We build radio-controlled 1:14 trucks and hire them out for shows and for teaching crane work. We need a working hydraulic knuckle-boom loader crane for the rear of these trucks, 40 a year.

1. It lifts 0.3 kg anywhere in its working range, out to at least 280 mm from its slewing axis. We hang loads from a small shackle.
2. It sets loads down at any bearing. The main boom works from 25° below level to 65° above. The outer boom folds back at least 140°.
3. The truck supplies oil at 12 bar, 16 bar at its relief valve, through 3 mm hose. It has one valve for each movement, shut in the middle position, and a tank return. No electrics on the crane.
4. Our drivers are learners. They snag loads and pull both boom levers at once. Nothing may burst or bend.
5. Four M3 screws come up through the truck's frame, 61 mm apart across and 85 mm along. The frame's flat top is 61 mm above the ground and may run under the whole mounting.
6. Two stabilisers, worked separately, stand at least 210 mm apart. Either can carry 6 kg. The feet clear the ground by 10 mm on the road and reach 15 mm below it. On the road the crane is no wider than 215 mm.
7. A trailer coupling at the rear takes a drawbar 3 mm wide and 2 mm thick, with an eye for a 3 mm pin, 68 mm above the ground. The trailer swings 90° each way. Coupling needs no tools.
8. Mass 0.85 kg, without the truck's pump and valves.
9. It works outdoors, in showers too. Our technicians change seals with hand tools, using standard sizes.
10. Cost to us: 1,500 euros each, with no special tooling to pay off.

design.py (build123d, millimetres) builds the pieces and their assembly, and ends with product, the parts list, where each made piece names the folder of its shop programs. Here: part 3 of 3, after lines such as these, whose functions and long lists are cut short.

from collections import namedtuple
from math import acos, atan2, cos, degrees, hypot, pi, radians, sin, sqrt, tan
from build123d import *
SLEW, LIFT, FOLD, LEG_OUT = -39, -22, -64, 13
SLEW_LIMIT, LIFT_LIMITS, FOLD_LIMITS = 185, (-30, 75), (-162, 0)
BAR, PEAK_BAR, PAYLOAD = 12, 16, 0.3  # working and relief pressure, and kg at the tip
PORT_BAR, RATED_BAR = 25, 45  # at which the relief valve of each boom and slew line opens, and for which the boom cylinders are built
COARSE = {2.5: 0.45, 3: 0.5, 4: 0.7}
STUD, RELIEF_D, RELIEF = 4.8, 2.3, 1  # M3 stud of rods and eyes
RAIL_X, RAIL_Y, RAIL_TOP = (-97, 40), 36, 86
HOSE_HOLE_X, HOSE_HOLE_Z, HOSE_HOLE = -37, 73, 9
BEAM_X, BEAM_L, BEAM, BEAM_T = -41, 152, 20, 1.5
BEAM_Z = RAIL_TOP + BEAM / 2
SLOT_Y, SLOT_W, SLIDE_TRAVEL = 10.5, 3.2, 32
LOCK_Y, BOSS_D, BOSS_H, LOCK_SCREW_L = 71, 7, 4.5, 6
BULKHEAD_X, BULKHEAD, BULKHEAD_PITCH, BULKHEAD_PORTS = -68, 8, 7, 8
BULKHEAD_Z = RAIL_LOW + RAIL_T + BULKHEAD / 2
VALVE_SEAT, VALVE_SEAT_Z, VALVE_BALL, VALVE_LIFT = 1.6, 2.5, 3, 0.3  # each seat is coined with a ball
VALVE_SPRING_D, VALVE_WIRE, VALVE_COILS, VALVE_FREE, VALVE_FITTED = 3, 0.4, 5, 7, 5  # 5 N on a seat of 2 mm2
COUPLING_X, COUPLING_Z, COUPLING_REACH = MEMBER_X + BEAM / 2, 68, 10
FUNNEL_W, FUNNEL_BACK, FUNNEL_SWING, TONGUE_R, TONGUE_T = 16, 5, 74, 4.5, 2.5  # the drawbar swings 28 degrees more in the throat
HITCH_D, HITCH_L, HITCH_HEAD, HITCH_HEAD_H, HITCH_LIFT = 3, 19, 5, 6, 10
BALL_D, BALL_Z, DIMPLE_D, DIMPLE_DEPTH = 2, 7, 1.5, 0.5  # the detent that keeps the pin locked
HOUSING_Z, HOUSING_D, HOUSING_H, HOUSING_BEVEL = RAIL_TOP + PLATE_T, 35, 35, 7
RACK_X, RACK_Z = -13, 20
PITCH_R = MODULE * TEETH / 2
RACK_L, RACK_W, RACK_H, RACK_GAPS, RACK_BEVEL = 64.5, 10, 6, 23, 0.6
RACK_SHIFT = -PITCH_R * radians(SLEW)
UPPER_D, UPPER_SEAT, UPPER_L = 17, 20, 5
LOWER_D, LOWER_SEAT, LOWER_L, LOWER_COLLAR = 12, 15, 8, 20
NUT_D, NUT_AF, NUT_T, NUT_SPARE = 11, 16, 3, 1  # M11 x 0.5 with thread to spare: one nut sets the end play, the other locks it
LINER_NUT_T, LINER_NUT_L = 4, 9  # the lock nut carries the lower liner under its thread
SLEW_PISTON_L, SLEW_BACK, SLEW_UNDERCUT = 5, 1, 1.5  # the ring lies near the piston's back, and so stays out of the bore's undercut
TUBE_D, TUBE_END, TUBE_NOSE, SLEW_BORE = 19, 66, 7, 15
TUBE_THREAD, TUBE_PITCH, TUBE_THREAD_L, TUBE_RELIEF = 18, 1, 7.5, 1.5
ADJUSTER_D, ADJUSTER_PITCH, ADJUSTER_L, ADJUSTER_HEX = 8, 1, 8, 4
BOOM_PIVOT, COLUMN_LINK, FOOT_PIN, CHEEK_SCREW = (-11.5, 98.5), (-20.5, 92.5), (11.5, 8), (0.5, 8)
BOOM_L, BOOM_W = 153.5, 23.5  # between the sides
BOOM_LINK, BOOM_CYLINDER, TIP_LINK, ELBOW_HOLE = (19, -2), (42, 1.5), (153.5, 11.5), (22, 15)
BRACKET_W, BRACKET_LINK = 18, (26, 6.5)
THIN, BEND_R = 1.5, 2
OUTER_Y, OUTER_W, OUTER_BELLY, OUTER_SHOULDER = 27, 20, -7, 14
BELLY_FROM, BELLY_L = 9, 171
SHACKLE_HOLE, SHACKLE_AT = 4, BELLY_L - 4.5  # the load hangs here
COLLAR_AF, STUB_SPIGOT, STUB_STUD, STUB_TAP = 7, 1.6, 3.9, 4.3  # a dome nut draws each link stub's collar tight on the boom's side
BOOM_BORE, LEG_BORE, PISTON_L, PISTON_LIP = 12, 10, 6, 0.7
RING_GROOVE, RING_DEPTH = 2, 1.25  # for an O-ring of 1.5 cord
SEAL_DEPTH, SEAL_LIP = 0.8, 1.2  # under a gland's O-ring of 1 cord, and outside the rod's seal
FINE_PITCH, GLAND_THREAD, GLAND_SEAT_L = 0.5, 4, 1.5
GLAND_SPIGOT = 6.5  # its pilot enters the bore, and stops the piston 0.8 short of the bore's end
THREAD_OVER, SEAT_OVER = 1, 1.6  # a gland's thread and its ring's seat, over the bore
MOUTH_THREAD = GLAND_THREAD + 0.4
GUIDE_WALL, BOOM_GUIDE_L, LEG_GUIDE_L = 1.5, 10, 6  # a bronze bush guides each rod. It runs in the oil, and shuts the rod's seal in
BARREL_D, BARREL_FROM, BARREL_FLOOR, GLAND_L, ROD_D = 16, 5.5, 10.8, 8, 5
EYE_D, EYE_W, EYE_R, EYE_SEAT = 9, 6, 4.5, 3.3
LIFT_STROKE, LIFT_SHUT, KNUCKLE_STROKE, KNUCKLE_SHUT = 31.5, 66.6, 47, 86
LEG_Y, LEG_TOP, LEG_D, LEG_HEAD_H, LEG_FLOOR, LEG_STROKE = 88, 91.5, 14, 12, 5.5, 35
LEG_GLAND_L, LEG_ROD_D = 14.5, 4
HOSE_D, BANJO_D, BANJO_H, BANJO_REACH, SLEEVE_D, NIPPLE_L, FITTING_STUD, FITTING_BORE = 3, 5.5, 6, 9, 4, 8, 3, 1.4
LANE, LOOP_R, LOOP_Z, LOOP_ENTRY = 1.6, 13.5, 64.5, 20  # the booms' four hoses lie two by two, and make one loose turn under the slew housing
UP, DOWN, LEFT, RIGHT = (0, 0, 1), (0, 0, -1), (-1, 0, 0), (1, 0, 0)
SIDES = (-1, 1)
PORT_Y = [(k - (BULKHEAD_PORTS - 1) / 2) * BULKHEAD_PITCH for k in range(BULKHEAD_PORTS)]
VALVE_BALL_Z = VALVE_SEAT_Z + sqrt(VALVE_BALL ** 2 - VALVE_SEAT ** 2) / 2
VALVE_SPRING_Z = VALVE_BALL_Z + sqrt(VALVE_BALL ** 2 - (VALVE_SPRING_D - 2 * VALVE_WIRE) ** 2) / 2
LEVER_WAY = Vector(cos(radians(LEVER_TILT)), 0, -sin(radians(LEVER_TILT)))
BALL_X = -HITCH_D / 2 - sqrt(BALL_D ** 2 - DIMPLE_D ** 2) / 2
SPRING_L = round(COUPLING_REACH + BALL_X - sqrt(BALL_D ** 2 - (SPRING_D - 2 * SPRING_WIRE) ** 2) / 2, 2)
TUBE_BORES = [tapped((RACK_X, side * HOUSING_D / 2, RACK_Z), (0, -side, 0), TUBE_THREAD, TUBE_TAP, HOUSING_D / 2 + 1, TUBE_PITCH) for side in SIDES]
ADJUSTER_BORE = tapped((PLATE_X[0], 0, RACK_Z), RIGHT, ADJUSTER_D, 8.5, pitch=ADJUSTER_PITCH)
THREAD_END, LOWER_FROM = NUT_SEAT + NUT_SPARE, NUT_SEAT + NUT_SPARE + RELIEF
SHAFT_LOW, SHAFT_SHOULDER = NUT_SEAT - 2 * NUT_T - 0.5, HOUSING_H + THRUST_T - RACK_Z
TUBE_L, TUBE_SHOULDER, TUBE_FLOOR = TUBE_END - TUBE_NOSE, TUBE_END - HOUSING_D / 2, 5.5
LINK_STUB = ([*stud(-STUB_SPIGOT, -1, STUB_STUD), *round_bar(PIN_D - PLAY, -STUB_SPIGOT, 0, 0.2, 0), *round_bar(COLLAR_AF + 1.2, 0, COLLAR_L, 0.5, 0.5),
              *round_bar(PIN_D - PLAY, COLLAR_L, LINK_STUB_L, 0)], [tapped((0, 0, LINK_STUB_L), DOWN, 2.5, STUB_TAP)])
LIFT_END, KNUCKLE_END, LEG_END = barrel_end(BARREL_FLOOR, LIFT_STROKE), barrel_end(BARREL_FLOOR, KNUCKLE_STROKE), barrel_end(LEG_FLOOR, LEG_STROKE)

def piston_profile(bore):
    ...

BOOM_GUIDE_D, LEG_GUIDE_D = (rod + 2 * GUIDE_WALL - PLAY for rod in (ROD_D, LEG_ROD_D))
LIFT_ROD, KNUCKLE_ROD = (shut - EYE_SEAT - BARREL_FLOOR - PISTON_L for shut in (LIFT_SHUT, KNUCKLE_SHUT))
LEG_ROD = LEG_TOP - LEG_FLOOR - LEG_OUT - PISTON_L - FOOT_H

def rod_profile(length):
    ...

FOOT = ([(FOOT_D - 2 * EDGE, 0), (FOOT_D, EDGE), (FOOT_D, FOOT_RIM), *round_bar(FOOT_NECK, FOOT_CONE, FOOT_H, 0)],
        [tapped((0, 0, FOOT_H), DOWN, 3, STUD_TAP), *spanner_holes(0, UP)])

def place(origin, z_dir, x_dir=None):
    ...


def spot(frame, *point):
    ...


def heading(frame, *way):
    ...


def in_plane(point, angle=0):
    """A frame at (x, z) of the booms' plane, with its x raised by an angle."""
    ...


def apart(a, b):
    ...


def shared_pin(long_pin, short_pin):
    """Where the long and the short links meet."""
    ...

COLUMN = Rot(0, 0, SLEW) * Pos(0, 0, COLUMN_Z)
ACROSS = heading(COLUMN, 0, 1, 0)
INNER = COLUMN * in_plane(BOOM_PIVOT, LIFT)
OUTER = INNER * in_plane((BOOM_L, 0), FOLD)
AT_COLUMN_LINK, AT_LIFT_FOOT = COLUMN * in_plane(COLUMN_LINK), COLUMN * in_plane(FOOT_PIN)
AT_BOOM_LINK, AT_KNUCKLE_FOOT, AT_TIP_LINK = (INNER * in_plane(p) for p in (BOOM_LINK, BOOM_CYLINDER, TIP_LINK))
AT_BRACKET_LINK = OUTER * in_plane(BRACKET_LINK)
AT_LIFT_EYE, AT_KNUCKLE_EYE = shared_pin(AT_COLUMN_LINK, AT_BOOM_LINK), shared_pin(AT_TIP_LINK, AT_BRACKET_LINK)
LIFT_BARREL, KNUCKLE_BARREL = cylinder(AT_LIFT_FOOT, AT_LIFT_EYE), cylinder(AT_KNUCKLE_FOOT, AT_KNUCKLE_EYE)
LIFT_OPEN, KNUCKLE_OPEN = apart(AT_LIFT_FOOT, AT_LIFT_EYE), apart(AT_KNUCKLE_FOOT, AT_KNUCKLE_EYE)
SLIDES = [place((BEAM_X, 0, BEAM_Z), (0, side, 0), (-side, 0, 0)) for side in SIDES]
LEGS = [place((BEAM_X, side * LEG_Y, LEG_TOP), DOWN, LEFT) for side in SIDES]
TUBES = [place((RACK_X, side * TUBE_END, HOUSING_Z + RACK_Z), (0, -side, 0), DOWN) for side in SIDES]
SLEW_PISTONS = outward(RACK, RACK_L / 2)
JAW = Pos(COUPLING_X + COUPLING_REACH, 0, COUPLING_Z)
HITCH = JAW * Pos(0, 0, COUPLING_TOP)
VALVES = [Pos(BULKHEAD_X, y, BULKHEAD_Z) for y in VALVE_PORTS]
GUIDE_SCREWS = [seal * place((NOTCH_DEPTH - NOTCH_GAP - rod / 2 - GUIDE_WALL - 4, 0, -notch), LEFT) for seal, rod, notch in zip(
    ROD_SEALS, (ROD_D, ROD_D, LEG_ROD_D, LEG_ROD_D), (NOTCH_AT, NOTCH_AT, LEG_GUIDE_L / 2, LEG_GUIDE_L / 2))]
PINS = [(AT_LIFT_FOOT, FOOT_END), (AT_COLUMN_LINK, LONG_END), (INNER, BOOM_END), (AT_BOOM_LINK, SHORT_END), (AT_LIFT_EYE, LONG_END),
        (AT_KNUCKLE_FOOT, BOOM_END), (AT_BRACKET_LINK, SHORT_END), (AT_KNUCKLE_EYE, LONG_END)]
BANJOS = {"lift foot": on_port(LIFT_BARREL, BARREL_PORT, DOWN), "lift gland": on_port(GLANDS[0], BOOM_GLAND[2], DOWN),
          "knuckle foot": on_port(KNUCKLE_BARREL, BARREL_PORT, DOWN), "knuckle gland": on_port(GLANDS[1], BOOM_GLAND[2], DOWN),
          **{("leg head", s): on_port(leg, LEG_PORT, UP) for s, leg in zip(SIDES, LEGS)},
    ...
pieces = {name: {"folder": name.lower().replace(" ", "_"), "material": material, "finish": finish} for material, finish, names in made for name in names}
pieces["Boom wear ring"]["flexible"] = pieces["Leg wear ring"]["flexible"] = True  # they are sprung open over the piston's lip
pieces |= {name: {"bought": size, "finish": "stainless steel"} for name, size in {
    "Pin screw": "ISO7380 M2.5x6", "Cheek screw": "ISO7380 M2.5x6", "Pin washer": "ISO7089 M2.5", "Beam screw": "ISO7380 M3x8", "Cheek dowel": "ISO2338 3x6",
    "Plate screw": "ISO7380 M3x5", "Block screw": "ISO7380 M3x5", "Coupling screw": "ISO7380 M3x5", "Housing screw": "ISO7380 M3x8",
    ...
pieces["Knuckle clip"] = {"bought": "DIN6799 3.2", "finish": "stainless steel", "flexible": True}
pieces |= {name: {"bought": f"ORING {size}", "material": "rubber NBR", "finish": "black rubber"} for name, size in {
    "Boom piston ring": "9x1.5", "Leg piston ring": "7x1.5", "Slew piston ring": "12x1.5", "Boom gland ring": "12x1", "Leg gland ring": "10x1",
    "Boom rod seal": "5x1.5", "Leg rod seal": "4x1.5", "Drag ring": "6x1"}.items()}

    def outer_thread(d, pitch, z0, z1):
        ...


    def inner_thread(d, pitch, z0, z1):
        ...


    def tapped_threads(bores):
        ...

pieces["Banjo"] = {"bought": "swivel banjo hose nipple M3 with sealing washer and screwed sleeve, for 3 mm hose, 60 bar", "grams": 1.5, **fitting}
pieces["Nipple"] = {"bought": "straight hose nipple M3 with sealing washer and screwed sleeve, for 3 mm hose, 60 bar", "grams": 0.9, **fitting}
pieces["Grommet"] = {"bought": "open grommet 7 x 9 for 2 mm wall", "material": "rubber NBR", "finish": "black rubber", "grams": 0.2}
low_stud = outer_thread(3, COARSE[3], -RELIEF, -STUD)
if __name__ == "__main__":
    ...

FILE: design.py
    for name, threads in {
            "Slew housing": tapped_threads([*TUBE_BORES, ADJUSTER_BORE]),
            "Link stub": [*tapped_threads(LINK_STUB[1]), outer_thread(3, COARSE[3], -STUB_SPIGOT - RELIEF, -STUB_SPIGOT - STUB_STUD)],
            "Slew tube": [outer_thread(TUBE_THREAD, TUBE_PITCH, TUBE_SHOULDER + TUBE_RELIEF, TUBE_SHOULDER + TUBE_THREAD_L)],
            "Pad adjuster": [outer_thread(ADJUSTER_D, ADJUSTER_PITCH, 0, ADJUSTER_L)], "Shaft nut": [inner_thread(NUT_D, FINE_PITCH, 0, NUT_T)],
            "Slew shaft": [outer_thread(NUT_D, FINE_PITCH, SHAFT_LOW, THREAD_END)], "Liner nut": [inner_thread(NUT_D, FINE_PITCH, 0, LINER_NUT_T)],
            **{f"{kind} gland": [outer_thread(bore + THREAD_OVER, FINE_PITCH, -GLAND_SEAT_L, -GLAND_THREAD)]
               for kind, bore in (("Boom", BOOM_BORE), ("Leg", LEG_BORE))},
            **{f"{kind} piston": tapped_threads(piston_profile(bore)[1]) for kind, bore in (("Boom", BOOM_BORE), ("Leg", LEG_BORE))},
            **{name: [inner_thread(bore + THREAD_OVER, FINE_PITCH, end - GLAND_SEAT_L, end - MOUTH_THREAD)]
               for name, bore, end in (("Lift barrel", BOOM_BORE, LIFT_END), ("Knuckle barrel", BOOM_BORE, KNUCKLE_END), ("Leg barrel", LEG_BORE, LEG_END))},
            **{name: [low_stud, *tapped_threads(rod_profile(length)[1])] for name, length in (("Lift rod", LIFT_ROD), ("Knuckle rod", KNUCKLE_ROD))},
            "Leg rod": [low_stud, outer_thread(3, COARSE[3], LEG_ROD + RELIEF, LEG_ROD + STUD)],
            "Rod eye": [outer_thread(3, COARSE[3], -EYE_SEAT - RELIEF, -EYE_SEAT - STUD)], "Foot": tapped_threads(FOOT[1])}.items():
        pieces[name]["threads"] = threads

    # ---- What moves as one
    def copies(name, *numbers):
        return [f"{name}-{n}" for n in numbers or (1,)]

    def pin_ends(*frames):
        """Screws and washers of the pins at these frames."""
        numbers = [2 * k + end for k, (pin, _) in enumerate(PINS) for end in (1, 2) if any(pin is frame for frame in frames)]
        return [*copies("Pin washer", *numbers), *copies("Pin screw", *numbers)]

    def banjos(*keys):
        return copies("Banjo", *(list(BANJOS).index(key) + 1 for key in keys))

    def piston_set(kind, n):
        return [f"{kind} piston-{n}", f"{kind} piston ring-{n}", f"{kind} wear ring-{n}"]

    def gland_set(kind, n):
        return [f"{kind} gland-{n}", f"{kind} rod seal-{n}", f"{kind} rod guide-{n}", f"{kind} guide screw-{n}", f"{kind} gland ring-{n}"]

    # Through pins and spacers are free to turn in both of the links that they join; each is listed with one of them
    bodies = {
        "base": ["Near rail-1"],
        "rack": ["Rack-1", *copies("Slew piston", 1, 2), *copies("Slew piston ring", 1, 2), *copies("Cross pin", 1, 2)],
        "column": ["Slew shaft-1", "Shaft nut-1", "Liner nut-1", *copies("Hose liner", 1, 2),
                   "Column flange-1", "Flange set screw-1", *copies("Column cheek", 1, 2), "Column web-1",
                   *copies("Cheek screw", 1, 2), *copies("Cheek dowel", 1, 2), "Foot pin-1", "Long pin-1", "Boom pin-1", *copies("Column spacer", 1, 2),
                   *pin_ends(AT_LIFT_FOOT, AT_COLUMN_LINK, INNER)],
        "inner boom": [*copies("Boom side", 1, 2), "Boom top-1", *copies("Pivot bush", 1, 2, 3, 4), "Short link pin-1", "Boom pin-2",
                       *(f"{name}-{n}" for name in ("Link stub", "Nut washer", "Dome nut", "Stub washer", "Stub screw") for n in (1, 2)),
                       *pin_ends(AT_BOOM_LINK, AT_KNUCKLE_FOOT)],
        "outer boom": ["Outer boom-1", "Belly strip-1", "Bracket wrap-1", *copies("Bracket cheek", 1, 2), *copies("Knuckle stub", 1, 2), "Short link pin-2",
                       *copies("Knuckle clip", 1, 2), *copies("Link spacer", 1, 2), *pin_ends(AT_BRACKET_LINK)],
        "coupling pin": ["Coupling pin-1", "Coupling lever-1"], "funnel": ["Coupling funnel-1"], "detent ball": ["Detent ball-1"]}
    for n, (axis, pin) in enumerate((("lift", AT_LIFT_EYE), ("knuckle", AT_KNUCKLE_EYE)), 1):
        pair = 2 * n - 1, 2 * n
        bodies[f"{axis} long links"] = copies("Long link", *pair)
        bodies[f"{axis} short links"] = copies("Short link", *pair)
        bodies[f"{axis} barrel"] = [f"{axis.title()} barrel-1", *gland_set("Boom", n), *banjos(f"{axis} foot", f"{axis} gland")]
        bodies[f"{axis} rod"] = [f"{axis.title()} rod-1", f"Rod eye-{n}", *piston_set("Boom", n), f"Long pin-{n + 1}", *copies("Eye spacer", *pair), *pin_ends(pin)]
    bodies["knuckle barrel"].append("Tang sleeve-1")
    RELIEFS = list(zip((1, 2, 3, 4, 5, 6), ("near slew relief", "lift foot relief", "knuckle foot relief", "lift gland relief", "knuckle gland relief",
                                            "far slew relief"), VALVES))
    bodies |= {name: [f"Relief ball-{n}"] for n, name, _ in RELIEFS}
    STABILISERS = list(zip((1, 2), ("near", "far"), SIDES))

    for n, name, side in STABILISERS:
        bodies[f"{name} slide"] = [f"Slide-{n}", f"Stop screw-{n}", f"Leg set screw-{n}", f"Leg barrel-{n}", *gland_set("Leg", n),
                                   *banjos(("leg head", side), ("leg gland", side))]
        bodies[f"{name} leg"] = [f"Leg rod-{n}", f"Foot-{n}", *piston_set("Leg", n)]
        bodies[f"{name} lock screw"] = [f"Lock screw-{n}"]

    # All welds are TIG; the lever is soft-soldered into its pin. Thread locker sets every thread but those of the lock screws, the shaft's nuts and the hose fittings.
    joins = [*([f"{side}-{n}", strip, "weld"] for n in (1, 2)
               for side, strip in (("Column cheek", "Column web-1"), ("Boom side", "Boom top-1"), ("Bracket cheek", "Bracket wrap-1"))),
             ["Bracket wrap-1", "Outer boom-1", "weld"], ["Belly strip-1", "Outer boom-1", "weld"], ["Coupling lever-1", "Coupling pin-1", "solder"],
             ["Upper bush-1", "Slew housing-1", "press"], ["Lower bush-1", "Slew housing-1", "press"], ["Slew shaft-1", "Column flange-1", "press"],
             ["Swivel bush-1", "Coupling body-1", "press"], ["Tang sleeve-1", "Knuckle barrel-1", "press"],
             ["Hose liner-1", "Column flange-1", "press"], ["Hose liner-2", "Liner nut-1", "press"],
             *([f"Mounting nut-{n}", "Near rail-1" if n < 3 else "Far rail-1", "press"] for n in (1, 2, 3, 4)),
             *([f"Pivot bush-{n}", f"Boom side-{2 - n % 2}", "press"] for n in (1, 2, 3, 4)),
             *([f"{name}-{n}", host, how] for n in (1, 2) for name, host, how in (
                 ("Clinch nut", "Rear member-1", "press"), ("Cheek dowel", "Column flange-1", "press"), ("Bar dowel", "Nut bar-1", "press"),
                 ("Cross pin", "Rack-1", "press"), ("Lock boss", "Cross beam-1", "weld")))]

    def hinge(name, on, moves, frame, travel=None):
        return {"name": name, "type": "hinge", "on": on, "moves": moves, "at": frame.position, "axis": -ACROSS, **({"range": travel} if travel else {})}

    def slider(name, on, moves, frame, travel):
        return {"name": name, "type": "slide", "on": on, "moves": moves, "at": frame.position, "axis": heading(frame, 0, 0, 1), "range": travel}

    def booms(lift, fold):
        """How far the two rods move for these angles of the booms."""
        inner = COLUMN * in_plane(BOOM_PIVOT, lift)
        lift_eye = shared_pin(AT_COLUMN_LINK, inner * in_plane(BOOM_LINK))
        knuckle_eye = shared_pin(inner * in_plane(TIP_LINK), inner * in_plane((BOOM_L, 0), fold) * in_plane(BRACKET_LINK))
        return {"lift rod": apart(AT_LIFT_FOOT, lift_eye) - LIFT_OPEN, "knuckle rod": apart(inner * in_plane(BOOM_CYLINDER), knuckle_eye) - KNUCKLE_OPEN}

    slew_range = [-SLEW_LIMIT - SLEW, SLEW_LIMIT - SLEW]
    rack_travel = (TUBE_END - TUBE_FLOOR - SLEW_PISTON_L) - RACK_L / 2
    linkages = [("lift", "column", "inner boom", AT_COLUMN_LINK, AT_BOOM_LINK, AT_LIFT_EYE, LIFT_BARREL, LIFT_OPEN - LIFT_SHUT, LIFT_STROKE),
                ("knuckle", "inner boom", "outer boom", AT_TIP_LINK, AT_BRACKET_LINK, AT_KNUCKLE_EYE, KNUCKLE_BARREL, KNUCKLE_OPEN - KNUCKLE_SHUT, KNUCKLE_STROKE)]
    joints = [*(slider(f"{axis} rod", f"{axis} barrel", f"{axis} rod", barrel, [-spare, stroke - spare]) for axis, *_, barrel, spare, stroke in linkages),
              {"name": "slew", "type": "hinge", "on": "base", "moves": "column", "at": COLUMN.position, "axis": UP, "range": slew_range},
              hinge("lift", "column", "inner boom", INNER, [limit - LIFT for limit in LIFT_LIMITS]),
              hinge("knuckle", "inner boom", "outer boom", OUTER, [limit - FOLD for limit in FOLD_LIMITS]),
              slider("rack", "base", "rack", SLEW_PISTONS[1], [-rack_travel - RACK_SHIFT, rack_travel - RACK_SHIFT]),
              {"name": "funnel", "type": "hinge", "on": "base", "moves": "funnel", "at": JAW.position, "axis": UP, "range": [-FUNNEL_SWING, FUNNEL_SWING],
               "holds_by": ["Drag ring-1", "Coupling funnel-1"]},
              {"name": "coupling", "type": "turn-slide", "on": "base", "moves": "coupling pin", "at": HITCH.position, "axis": UP,
               "range": {"turn": [0, 90], "slide": [0, HITCH_LIFT]}, "after": {"coupling.turn": 90}, "holds_by": ["Detent ball-1", "Coupling pin-1"]},
              slider("detent", "base", "detent ball", JAW * place((BALL_X, 0, BALL_Z), LEFT), [0, 0.5]),
              *({**slider(name, "base", name, at * Pos(0, 0, VALVE_BALL_Z), [0, VALVE_LIFT]), "holds_by": "load"} for _, name, at in RELIEFS)]
    loops, stops = [], [{"joint": "funnel", "at": side * FUNNEL_SWING, "between": ["Coupling funnel-1", "Coupling body-1"]} for side in SIDES]
    for axis, lower, upper, long_at, short_at, shared, barrel, *_ in linkages:
        joints += [hinge(f"{axis} long links", lower, f"{axis} long links", long_at), hinge(f"{axis} short links", upper, f"{axis} short links", short_at),
                   hinge(f"{axis} barrel", lower, f"{axis} barrel", barrel)]
        loops += [{"between": [f"{axis} {kind} links", f"{axis} rod"], "at": shared.position, "axis": ACROSS} for kind in ("long", "short")]
    # The outer boom folds past the base with the inner boom raised. No latch sees to that, only the operator
    for joint in joints:
        if joint["name"] in ("knuckle", "knuckle rod"):
            joint["after"] = {"lift rod": booms(30, FOLD)["lift rod"]}
    for n, name, side in STABILISERS:
        joints += [{"name": f"{name} lock", "type": "screw", "on": "base", "moves": f"{name} lock screw", "at": (BEAM_X, side * LOCK_Y, BEAM_Z), "axis": LEFT,
                    "pitch": COARSE[3], "range": [0, 13 * 360], "comes_out": True},
                   {**slider(f"{name} slide", "base", f"{name} slide", SLIDES[n - 1], [0, SLIDE_TRAVEL]), "after": {f"{name} lock": 180},
                    "holds_by": [f"Lock screw-{n}", f"Slide-{n}"]},
                   slider(f"{name} leg", f"{name} slide", f"{name} leg", LEGS[n - 1], [-LEG_OUT, LEG_STROKE - LEG_OUT])]
        stops += [{"joint": f"{name} slide", "at": at, "between": [f"Stop screw-{n}", "Cross beam-1"]} for at in (0, SLIDE_TRAVEL)]

    # ---- Drives, in newtons at the working and the relief pressure. Shut valves hold each cylinder.
    # They give 1.5 N m in slew, 1.7 to 2.5 N m in lift and 1.6 to 2.8 N m at the knuckle.
    # Booms and payload ask 90 N of the lift cylinder, and friction about 20.
    # The ratings are for pushing: a rod pulls with a sixth less, and the rack comes back by the far tube and piston
    def drive(joint, by, bore, speed):
        push = pi * bore ** 2 / 40
        return {"joint": joint, "by": by, "rated": round(BAR * push, 2), "peak": round(PEAK_BAR * push, 2), "speed": speed}

    drives = [drive("rack", ["Slew tube-1", "Slew piston-1"], SLEW_BORE, 3),
              drive("lift rod", ["Lift barrel-1", "Boom piston-1"], BOOM_BORE, 5), drive("knuckle rod", ["Knuckle barrel-1", "Boom piston-2"], BOOM_BORE, 6),
              *(drive(f"{name} leg", [f"Leg barrel-{n}", f"Leg piston-{n}"], LEG_BORE, 10) for n, name, _ in STABILISERS)]

    # ---- Hoses
    def run(body, frame, *points):
        """Points of a hose on one body, each with its direction if it has one."""
        return [[body, spot(frame, *p[:3]), *([heading(frame, *p[3:]).normalized()] if p[3:] else [])] for p in points]

    def sleeve(body, key, way=1):
        return run(body, BANJOS[key], (BANJO_REACH, 0, BANJO_H / 2, way, 0, 0))

    def base(*points):
        return run("base", Pos(), *points)

    def from_bulkhead(k, way=1):
        return base((BULKHEAD_X + BULKHEAD / 2 + NIPPLE_L, PORT_Y[k], BULKHEAD_Z, way, 0, 0))

    def round_the_loop(k, left, high):
        """From a port of the bulkhead, once round the slew axis between the rails, and in toward it. A hose keeps its lane in the bundle."""
        entry, r, z = radians(LOOP_ENTRY), LOOP_R + left * LANE, LOOP_Z + high * LANE
        front, wide = -LOOP_R * (cos(entry) + sin(entry)), LOOP_R * (cos(entry) - sin(entry))
        turns = [(front, wide, [0]), (0, wide, [0, 45, 90]), (0, -wide, [90, 135, 180]), (front, -wide, [180, 230, 280, 330, 360 + LOOP_ENTRY])]
        rise = wide + r - PORT_Y[k]
        return [*from_bulkhead(k), *base((-36 - left / 2, PORT_Y[k] + rise / 2, z, 1, rise / 24, 0)),
                *(point for x, y, angles in turns for a in angles for point in run("base", Pos(x, y, z) * Rot(0, 0, -a), (0, r, 0, *RIGHT)))]

    def up_the_shaft(k, left, high):
        """Out of the loop and up through both liners."""
        bend = Rot(0, 0, -LOOP_ENTRY) * Pos(-LOOP_R, left * LANE, LOOP_Z + LOOP_R)
        return [*round_the_loop(k, left, high), *(point for a in (45, 90) for point in run("base", bend * Rot(0, -a, 0), (0, 0, high * LANE - LOOP_R, *RIGHT))),
                *run("column", COLUMN, (-high * LANE, left * LANE, -4, *UP))]

    def into_the_boom(side):
        """Behind and over the pivot, so that the hose grows slack as the boom rises."""
        return [*run("column", COLUMN, (-11.5, side * 2.8, 18, -0.2, 0, 1), (-15, side * 5.5, 62, -0.05, 0, 1), (-16.3, side * 5.5, 96.5, *UP)),
                *run("inner boom", INNER, (3.5, side * 5.5, 9.5, 1, 0, 0.35), (22, side * 5.5, 11.5, *RIGHT))]

    def through_the_rail(side, lane):
        return base(*((HOSE_HOLE_X + 1.6 * lane, side * (RAIL_Y + y), HOSE_HOLE_Z, 0, -side, 0) for y in (2, -2)))

    # The booms' hoses are screwed on with the column at mid-slew. They are free over 275 mm or more, and so twist 0.7 degrees a mm at most.
    hoses = [[*up_the_shaft(2, -1, -1), *sleeve("lift barrel", "lift foot", -1)],
             [*up_the_shaft(4, 1, -1), *run("column", COLUMN, (-1, 3, 6, -0.65, 0, 1), (-9, 0.5, 24, -0.05, 0, 1)),
              *sleeve("lift barrel", "lift gland", -1)],
             [*up_the_shaft(3, -1, 1), *into_the_boom(-1), *sleeve("knuckle barrel", "knuckle foot", -1)],
             [*up_the_shaft(5, 1, 1), *into_the_boom(1), *run("inner boom", INNER, (52, 6, 14, 1, 0, -0.1)), *sleeve("knuckle barrel", "knuckle gland", -1)]]
    # The legs' hoses hang in loops, which open as the slides come out.
    for n, name, s in STABILISERS:
        hoses += [[*from_bulkhead(1 if s < 0 else -2), *base((-42, s * 18, 68.5), (-31.5, s * 19.5, 74), (-29, s * 21, RAIL_TOP, 0, s * 0.3, 1), (-26, s * 30, 97)),
                   *sleeve("base", ("tube", s), -1)],
                  [*sleeve(f"{name} slide", ("leg head", s)), *run(f"{name} slide", Pos(), (-52, s * 84, 52, 0, -s * 0.3, -1)),
                   *base((-39.5, s * 72, 32, 1, -s * 0.6, 0), (-26, s * 58, 48, 0, -s * 0.6, 1)), *through_the_rail(s, 1),
                   *base((-34, s * 17, 79)), *sleeve("base", ("outlet", s), -1)],
                  [*sleeve(f"{name} slide", ("leg gland", s)), *run(f"{name} slide", Pos(), (-51, s * 76, 65, -1, -s * 0.2, 0), (-61, s * 73, 48, 0, -s * 0.1, -1)),
                   *base((-42, s * 69, 26, 1, -s * 0.2, 0), (-22, s * 65, 47, 0, -s * 0.4, 1)), *through_the_rail(s, -1),
                   *base((-44, s * 25, 71)), *from_bulkhead(0 if s < 0 else -1, -1)]]
    hoses += [[*sleeve("base", ("feed", -1)), *base((-85, -39, 92), (-116, -38, 78), (-157, -36, 56), (-207, -33, 29), (-290, -28, HOSE_D / 2, *LEFT))],
              [*sleeve("base", ("feed", 1)), *base((-87, 38, 96), (-112, 34, 90), (-144, 24, 72), (-182, 8, 47), (-218, -10, 28), (-290, -24, HOSE_D / 2, *LEFT))]]

    # ---- Order of assembly
    def put(names, way=None, travel=0, **more):
        return {"put": [names] if isinstance(names, str) else names, **({"from": way, "travel": travel} if way else {}), **more}

    def group(name, *steps):
        return {"group": name, "steps": list(steps)}

    def both_sides(names, travel, way=1):
        """The near and the far copy along a pin, from outside (1) or from between the plates (-1)."""
        return [put(name, ACROSS * side * way, travel) for name, side in zip(names, SIDES)]

    def pin_closed(frame):
        ends = pin_ends(frame)
        return [*both_sides(ends[:2], 40), *both_sides(ends[2:], 40)]

    def fitted(*keys):
        return [put(banjos(key), heading(BANJOS[key], *UP), 8) for key in keys]

    def cylinder_steps(name, kind, n, frame, barrel, rod, rod_end, keys, *first):
        out, (gland, seal, guide, guide_screw, gland_ring), (piston, piston_ring, wear_ring) = heading(frame, *UP), gland_set(kind, n), piston_set(kind, n)
        aside = heading(GUIDE_SCREWS[n - 1 + 2 * (kind == "Leg")], *UP)
        return [group(f"{name} gland", put(gland), put(seal, -out, 22), put(guide, -out, 22), put(guide_screw, aside, 8), put(gland_ring, -out, 8)),
                group(f"{name} piston", put(piston), put(piston_ring, out, 5), put(wear_ring, -out, 7), put(rod, out, 8), put(f"@{name} gland", out, 80),
                      put(rod_end, out, 8)),
                group(f"{name} cylinder", put(barrel), *first, put(f"@{name} piston", out, 70), *fitted(*keys))]

    along_boom, over_boom, ahead = heading(INNER, *RIGHT), heading(INNER, *UP), heading(COLUMN, *RIGHT)
    # Plates are welded on a jig whose pins enter their pilot holes. The column is welded with its cheeks screwed to the flange, and is reamed with it.
    # Each boom cylinder gets its hoses on the bench. Their tails go down the column and the shaft as it is pinned in, and onto the bulkhead last.
    order = [
        group("column", put("Column flange-1"), *both_sides(copies("Column cheek", 1, 2), 10), *both_sides(copies("Cheek screw", 1, 2), 10),
              put("Column web-1", -ahead, 10), *both_sides(copies("Cheek dowel", 1, 2), 8), put("Hose liner-1", DOWN, 20), put("Slew shaft-1", DOWN, 15),
              put("Flange set screw-1", -ahead, 12)),
        group("liner nut", put("Liner nut-1"), put("Hose liner-2", DOWN, 8)),
        group("outer weldment", put("Outer boom-1"), put("Belly strip-1", heading(OUTER, *DOWN), 10), put("Bracket wrap-1", -ACROSS, 20),
              put(copies("Bracket cheek", 1, 2), heading(OUTER, *DOWN), 30)),
        *cylinder_steps("lift", "Boom", 1, LIFT_BARREL, "Lift barrel-1", "Lift rod-1", "Rod eye-1", ("lift foot", "lift gland")),
        *cylinder_steps("knuckle", "Boom", 2, KNUCKLE_BARREL, "Knuckle barrel-1", "Knuckle rod-1", "Rod eye-2", ("knuckle foot", "knuckle gland"),
                        put("Tang sleeve-1", heading(KNUCKLE_BARREL, 0, -1, 0), 20)),
        *(step for n, name, s in STABILISERS for step in cylinder_steps(
            f"{name} leg", "Leg", n, LEGS[n - 1], f"Leg barrel-{n}", f"Leg rod-{n}", f"Foot-{n}", (("leg head", s), ("leg gland", s)))),
        group("inner weldment", put("Boom top-1"), *both_sides(copies("Boom side", 1, 2), 10), *both_sides(copies("Pivot bush", 1, 2), 5, -1),
              *both_sides(copies("Pivot bush", 3, 4), 5, -1), *both_sides(copies("Link stub", 1, 2), 9), *both_sides(copies("Nut washer", 1, 2), 5, -1),
              *both_sides(copies("Dome nut", 1, 2), 4, -1)),
        group("rack", put("Rack-1"), *(put(f"{name}-{n}", (0, s, 0), 8) for n, _, s in STABILISERS for name in ("Slew piston", "Slew piston ring")),
              put(copies("Cross pin", 1, 2), LEFT, 10)),
        group("slew unit", put("Slew housing-1"), put("Upper bush-1", UP, 8), put("Lower bush-1", DOWN, 12), put("@rack", (0, -1, 0), 70),
              *(put(f"Slew tube-{n}", (0, s, 0), 40) for n, _, s in STABILISERS), put("Rack pad-1", LEFT, 15), put("Pad adjuster-1", LEFT, 12),
              put("Housing plate-1", DOWN, 8), put(copies("Housing screw", 1, 2, 3, 4), DOWN, 12), *fitted(("tube", -1), ("tube", 1)),
              put("Thrust washer-1", UP, 5), put("@column", UP, 50), put("Shaft nut-1", DOWN, 12), put("@liner nut", DOWN, 12)),
        group("coupling pin", put("Coupling pin-1"), put("Coupling lever-1", -LEVER_WAY, 20)),
        group("swivel bush", put("Swivel bush-1"), put("Drag ring-1", UP, 8)),
        group("coupling", put("Coupling body-1"), put("Coupling funnel-1", DOWN, 20), put("@swivel bush", DOWN, 10), put("@coupling pin", UP, 25),
              put("Keeper-1", LEFT, 15), put("Detent ball-1", LEFT, 10), put("Detent spring-1", LEFT, 10)),
        group("rear member", put("Rear member-1"), *(put(f"Clinch nut-{n}", path=[(0, 0, 3), (0, s * 12, 0)]) for n, _, s in STABILISERS),
              put("@coupling", RIGHT, 10), put(copies("Coupling screw", 1, 2), LEFT, 25)),
        group("bulkhead", put("Bulkhead-1"), *(put(copies(f"Relief {part}", 1, 2, 3, 4, 5, 6), UP, 14) for part in ("ball", "spring", "screw")), *fitted("tank"),
              *(put(copies("Nipple", *range(first, first + BULKHEAD_PORTS)), way, 8) for first, way in ((1, LEFT), (1 + BULKHEAD_PORTS, RIGHT)))),
        group("line block", put("Line block-1"), *fitted(*(key for key in BANJOS if key[0] in ("feed", "outlet")))),
        group("nut bar", put("Nut bar-1"), put(copies("Bar dowel", 1, 2), DOWN, 8)),
        *(group(f"{name} rail", put(f"{name.title()} rail-1"), put(copies("Mounting nut", 2 * n - 1, 2 * n), path=[(0, 0, 3), (0, -s * 12, 0)]))
          for n, name, s in STABILISERS),
        put("Cross beam-1"), put(copies("Lock boss", 1, 2), LEFT, 5), put("@nut bar", path=[(0, 0, 2), (0, -120, 0)]),
        put("@near rail", DOWN, 10), put("@far rail", DOWN, 10),
        put(copies("Beam screw", 1, 2), DOWN, 35), *(put(f"Grommet-{n}", (0, s, 0), 6) for n, _, s in STABILISERS),
        put("@line block", LEFT, 60), put(copies("Block screw", 1, 2), DOWN, 30), put("@slew unit", UP, 30), put(copies("Plate screw", 1, 2, 3, 4), DOWN, 30),
        put("@bulkhead", path=[(0, 0, 3), (-50, 0, 0)]), put(copies("Bulkhead screw", 1, 2), DOWN, 12),
        put("@rear member", RIGHT, 30), put(copies("Member screw", 1, 2), DOWN, 12),
        *(step for n, name, s in STABILISERS for step in (
            put(f"Slide-{n}", (0, s, 0), 80), put(f"Stop screw-{n}", UP, 8), put(f"Lock screw-{n}", LEFT, 8), put(f"@{name} leg cylinder", DOWN, 12),
            put(f"Leg set screw-{n}", heading(SLIDES[n - 1], *LEFT), 8))),
        put("@lift cylinder", ahead, 40), put("Foot pin-1", -ACROSS, 25), *pin_closed(AT_LIFT_FOOT),
        put("@inner weldment", over_boom, 40), put("Boom pin-1", -ACROSS, 30), *pin_closed(INNER),
        put("Short link pin-1", -ACROSS, 35), put("Long pin-1", -ACROSS, 40), put("Long pin-2", -ACROSS, 40),
        *both_sides(copies("Eye spacer", 1, 2), 20), *both_sides(copies("Column spacer", 1, 2), 10), *both_sides(copies("Short link", 1, 2), 8),
        *both_sides(copies("Long link", 1, 2), 8), *pin_closed(AT_BOOM_LINK), *pin_closed(AT_COLUMN_LINK), *pin_closed(AT_LIFT_EYE),
        put("@knuckle cylinder", path=[-over_boom * 3, along_boom * 12 - over_boom * 30]),
        put("Boom pin-2", -ACROSS, 30), *pin_closed(AT_KNUCKLE_FOOT),
        put("Long pin-3", -ACROSS, 40), *both_sides(copies("Eye spacer", 3, 4), 20), *both_sides(copies("Short link", 3, 4), 6),
        *both_sides(copies("Long link", 3, 4), 4), *both_sides(copies("Stub washer", 1, 2), 40), *both_sides(copies("Stub screw", 1, 2), 40),
        *pin_closed(AT_KNUCKLE_EYE), put("@outer weldment", ahead, 50),
        *(put(f"Knuckle stub-{n}", path=[ACROSS * -side * 7, heading(INNER, 25, 0, 25)]) for n, _, side in STABILISERS),
        put(copies("Knuckle clip", 1, 2), heading(OUTER, *LEFT), 8),
        put(copies("Link spacer", 1, 2), heading(OUTER, 0.4, 0, -1), 25), put("Short link pin-2", -ACROSS, 35), *pin_closed(AT_BRACKET_LINK)]

    def stabilisers(**moves):
        return {f"{name} {joint}": value for _, name, _ in STABILISERS for joint, value in moves.items()}

    show = [{"move": move, "seconds": seconds} for move, seconds in (
        (booms(35, -40), 1.2), (stabilisers(lock=180, leg=-12), 0.4), (stabilisers(slide=SLIDE_TRAVEL), 0.6), (stabilisers(lock=0, leg=0), 0.4),
        (booms(10, -5), 0.9), ({"slew": 110, **booms(60, -95)}, 1.6), (booms(5, -75), 0.9), ({"slew": 0, **booms(LIFT, FOLD)}, 1.4))]

    # ---- Oil passages: through the line block, and from each port into its chamber
    def mouth(key):
        return spot(BANJOS[key], BANJO_REACH - 1, 0, BANJO_H / 2)

    def oil(start, end):
        return {"of": "hydraulic oil", "bar": PEAK_BAR, "in": start, "out": end}

    flows = [*(oil(mouth(("feed", s)), mouth(("outlet", s))) for s in SIDES),
             *(oil(mouth(("tube", s)), spot(tube, 5, 0, TUBE_FLOOR + 1)) for s, tube in zip(SIDES, TUBES))]
    for head, gland, barrel, floor, end in (("lift foot", "lift gland", LIFT_BARREL, BARREL_FLOOR, LIFT_END),
                                            ("knuckle foot", "knuckle gland", KNUCKLE_BARREL, BARREL_FLOOR, KNUCKLE_END),
                                            *((("leg head", s), ("leg gland", s), leg, LEG_FLOOR, LEG_END) for s, leg in zip(SIDES, LEGS))):
        flows += [oil(mouth(head), spot(barrel, 3.8, 0, floor + 1)), oil(mouth(gland), spot(barrel, 3.8, 0, end - GLAND_SPIGOT - 3))]
    # Each relief valve opens a way from its port in the bulkhead to the tank.
    flows += [{**oil(spot(at, BULKHEAD / 2 + NIPPLE_L - 1, 0, 0), mouth("tank")), "bar": PORT_BAR, "open": {name: VALVE_LIFT}, "shut": {name: 0}}
              for _, name, at in RELIEFS]

    product = {
        "name": "Hydraulic knuckle-boom loader crane arm for a model truck",
        "yearly": 40,
        "part_of": "radio-controlled 1:14 model truck with its hydraulic pump and valves",
        "stands": False,
        "mounted": ["Near rail-1", "Far rail-1"],
        "pieces": pieces, "bodies": bodies, "joins": joins, "joints": joints, "loops": loops, "stops": stops, "drives": drives, "order": order,
        "couples": [{"follows": "rack", "drive": "slew", "ratio": -radians(PITCH_R), "between": ["Rack-1", "Slew shaft-1"]}],
        "followers": [{"joint": "detent", "between": ["Detent ball-1", "Coupling pin-1"], "toward": -1}],
        "springs": [{"copy": "Detent spring-1", "from": ["base", spot(JAW, -COUPLING_REACH, 0, BALL_Z)],
                     "to": ["detent ball", spot(JAW, SPRING_L - COUPLING_REACH, 0, BALL_Z)]},
                    *({"copy": f"Relief spring-{n}", "from": ["base", spot(at, 0, 0, VALVE_SPRING_Z + VALVE_FITTED)], "to": [name, spot(at, 0, 0, VALVE_SPRING_Z)]}
                      for n, name, at in RELIEFS)],
        # The crane has no hook of its own: a shackle or a cord goes through the hole at the end of the outer boom's belly.
        "tools": [{"on": "Belly strip-1", "at": spot(OUTER, BELLY_FROM + SHACKLE_AT + SHACKLE_HOLE / 2, OUTER_Y + OUTER_W / 2, OUTER_BELLY + THIN / 2),
                   "payload_kg": PAYLOAD}],
        # Supply: the truck's gear pump (7.2 V, 6.5 A) gives 12 bar, 16 at its relief valve, through one four-way valve for each function.
        # Bulkhead ports 2 and 7 feed the slew tubes, 3 and 5 the lift cylinder, 4 and 6 the knuckle cylinder, 1 and 8 the legs' glands.
        # The two long hoses feed the legs' heads. Each leg has its own valve: on a common line they would see-saw and not prop the truck.
        # On a snagged load one boom cylinder can overpower the other, whose valve is shut, and driving off can force the column round.
        # So each of the four boom lines and the two slew lines has a port relief valve
        # in the bulkhead, set to 25 bar, with one return to the truck's tank. The rod eyes' pins then bear 370 MPa at most, and yield at 850.
        # The crane has no motor, brake, sensor or board of its own; the truck's main switch stops the pump, and the valves then centre.
        "cables": [{"d": HOSE_D, "finish": "black rubber", "through": through} for through in hoses],
        "show": show,
        "carries": [{"on": ["Belly strip-1"], "newtons": round(9.81 * PAYLOAD, 1)}],
        "tolerances": {"Slew housing": {"general": "ISO 2768-mK", "datums": [(0, HOUSING_D / 2 - 3, 0), (0, 0, LOWER_L / 2)],
                                        "features": [*({"at": (0, 0, z), "size": "H7", "position": 0.03, "ra": 0.8} for z in (LOWER_L / 2, HOUSING_H - UPPER_L / 2)),
                                                     {"at": (RACK_X, 0, RACK_Z), "d": TUBE_THREAD - TUBE_PITCH, "position": 0.1}]},
                       **{name: {"general": "ISO 2768-mK", "features": [{"at": (0, 0, floor + 10), "size": "H7", "ra": 0.4}]} for name, floor in (
                           ("Lift barrel", BARREL_FLOOR), ("Knuckle barrel", BARREL_FLOOR), ("Leg barrel", LEG_FLOOR), ("Slew tube", TUBE_FLOOR))},
                       # The rod guides slide into their H7 seats by hand at either limit.
                       **{name: {"general": "ISO 2768-mK", "features": [
                           {"at": (0, rod / 2 + GUIDE_WALL, length - SEAL_LIP - RING_GROOVE - guide / 2), "size": "H7"}]} for name, rod, length, guide in (
                           ("Boom gland", ROD_D, GLAND_L, BOOM_GUIDE_L), ("Leg gland", LEG_ROD_D, LEG_GLAND_L, LEG_GUIDE_L))},
                       **{name: {"general": "ISO 2768-mK", "features": [{"at": (d / 2, 0, length / 2), "size": "js7"}]} for name, d, length in (
                           ("Boom rod guide", BOOM_GUIDE_D, BOOM_GUIDE_L), ("Leg rod guide", LEG_GUIDE_D, LEG_GUIDE_L))},
                       # The holes of the dowels and the foot pin are drilled and reamed through cheeks and flange at once, after welding.
                       "together": [["Column cheek", "Column flange"]]},
        "spec": {"grams": 850,
                 "flows": flows,
                 "loads": [{"in": name, "bar": 1.5 * bar} for name, bar in (
                     ("Lift barrel-1", RATED_BAR), ("Knuckle barrel-1", RATED_BAR), ("Leg barrel-1", PEAK_BAR), ("Slew tube-1", PORT_BAR))]},
    }
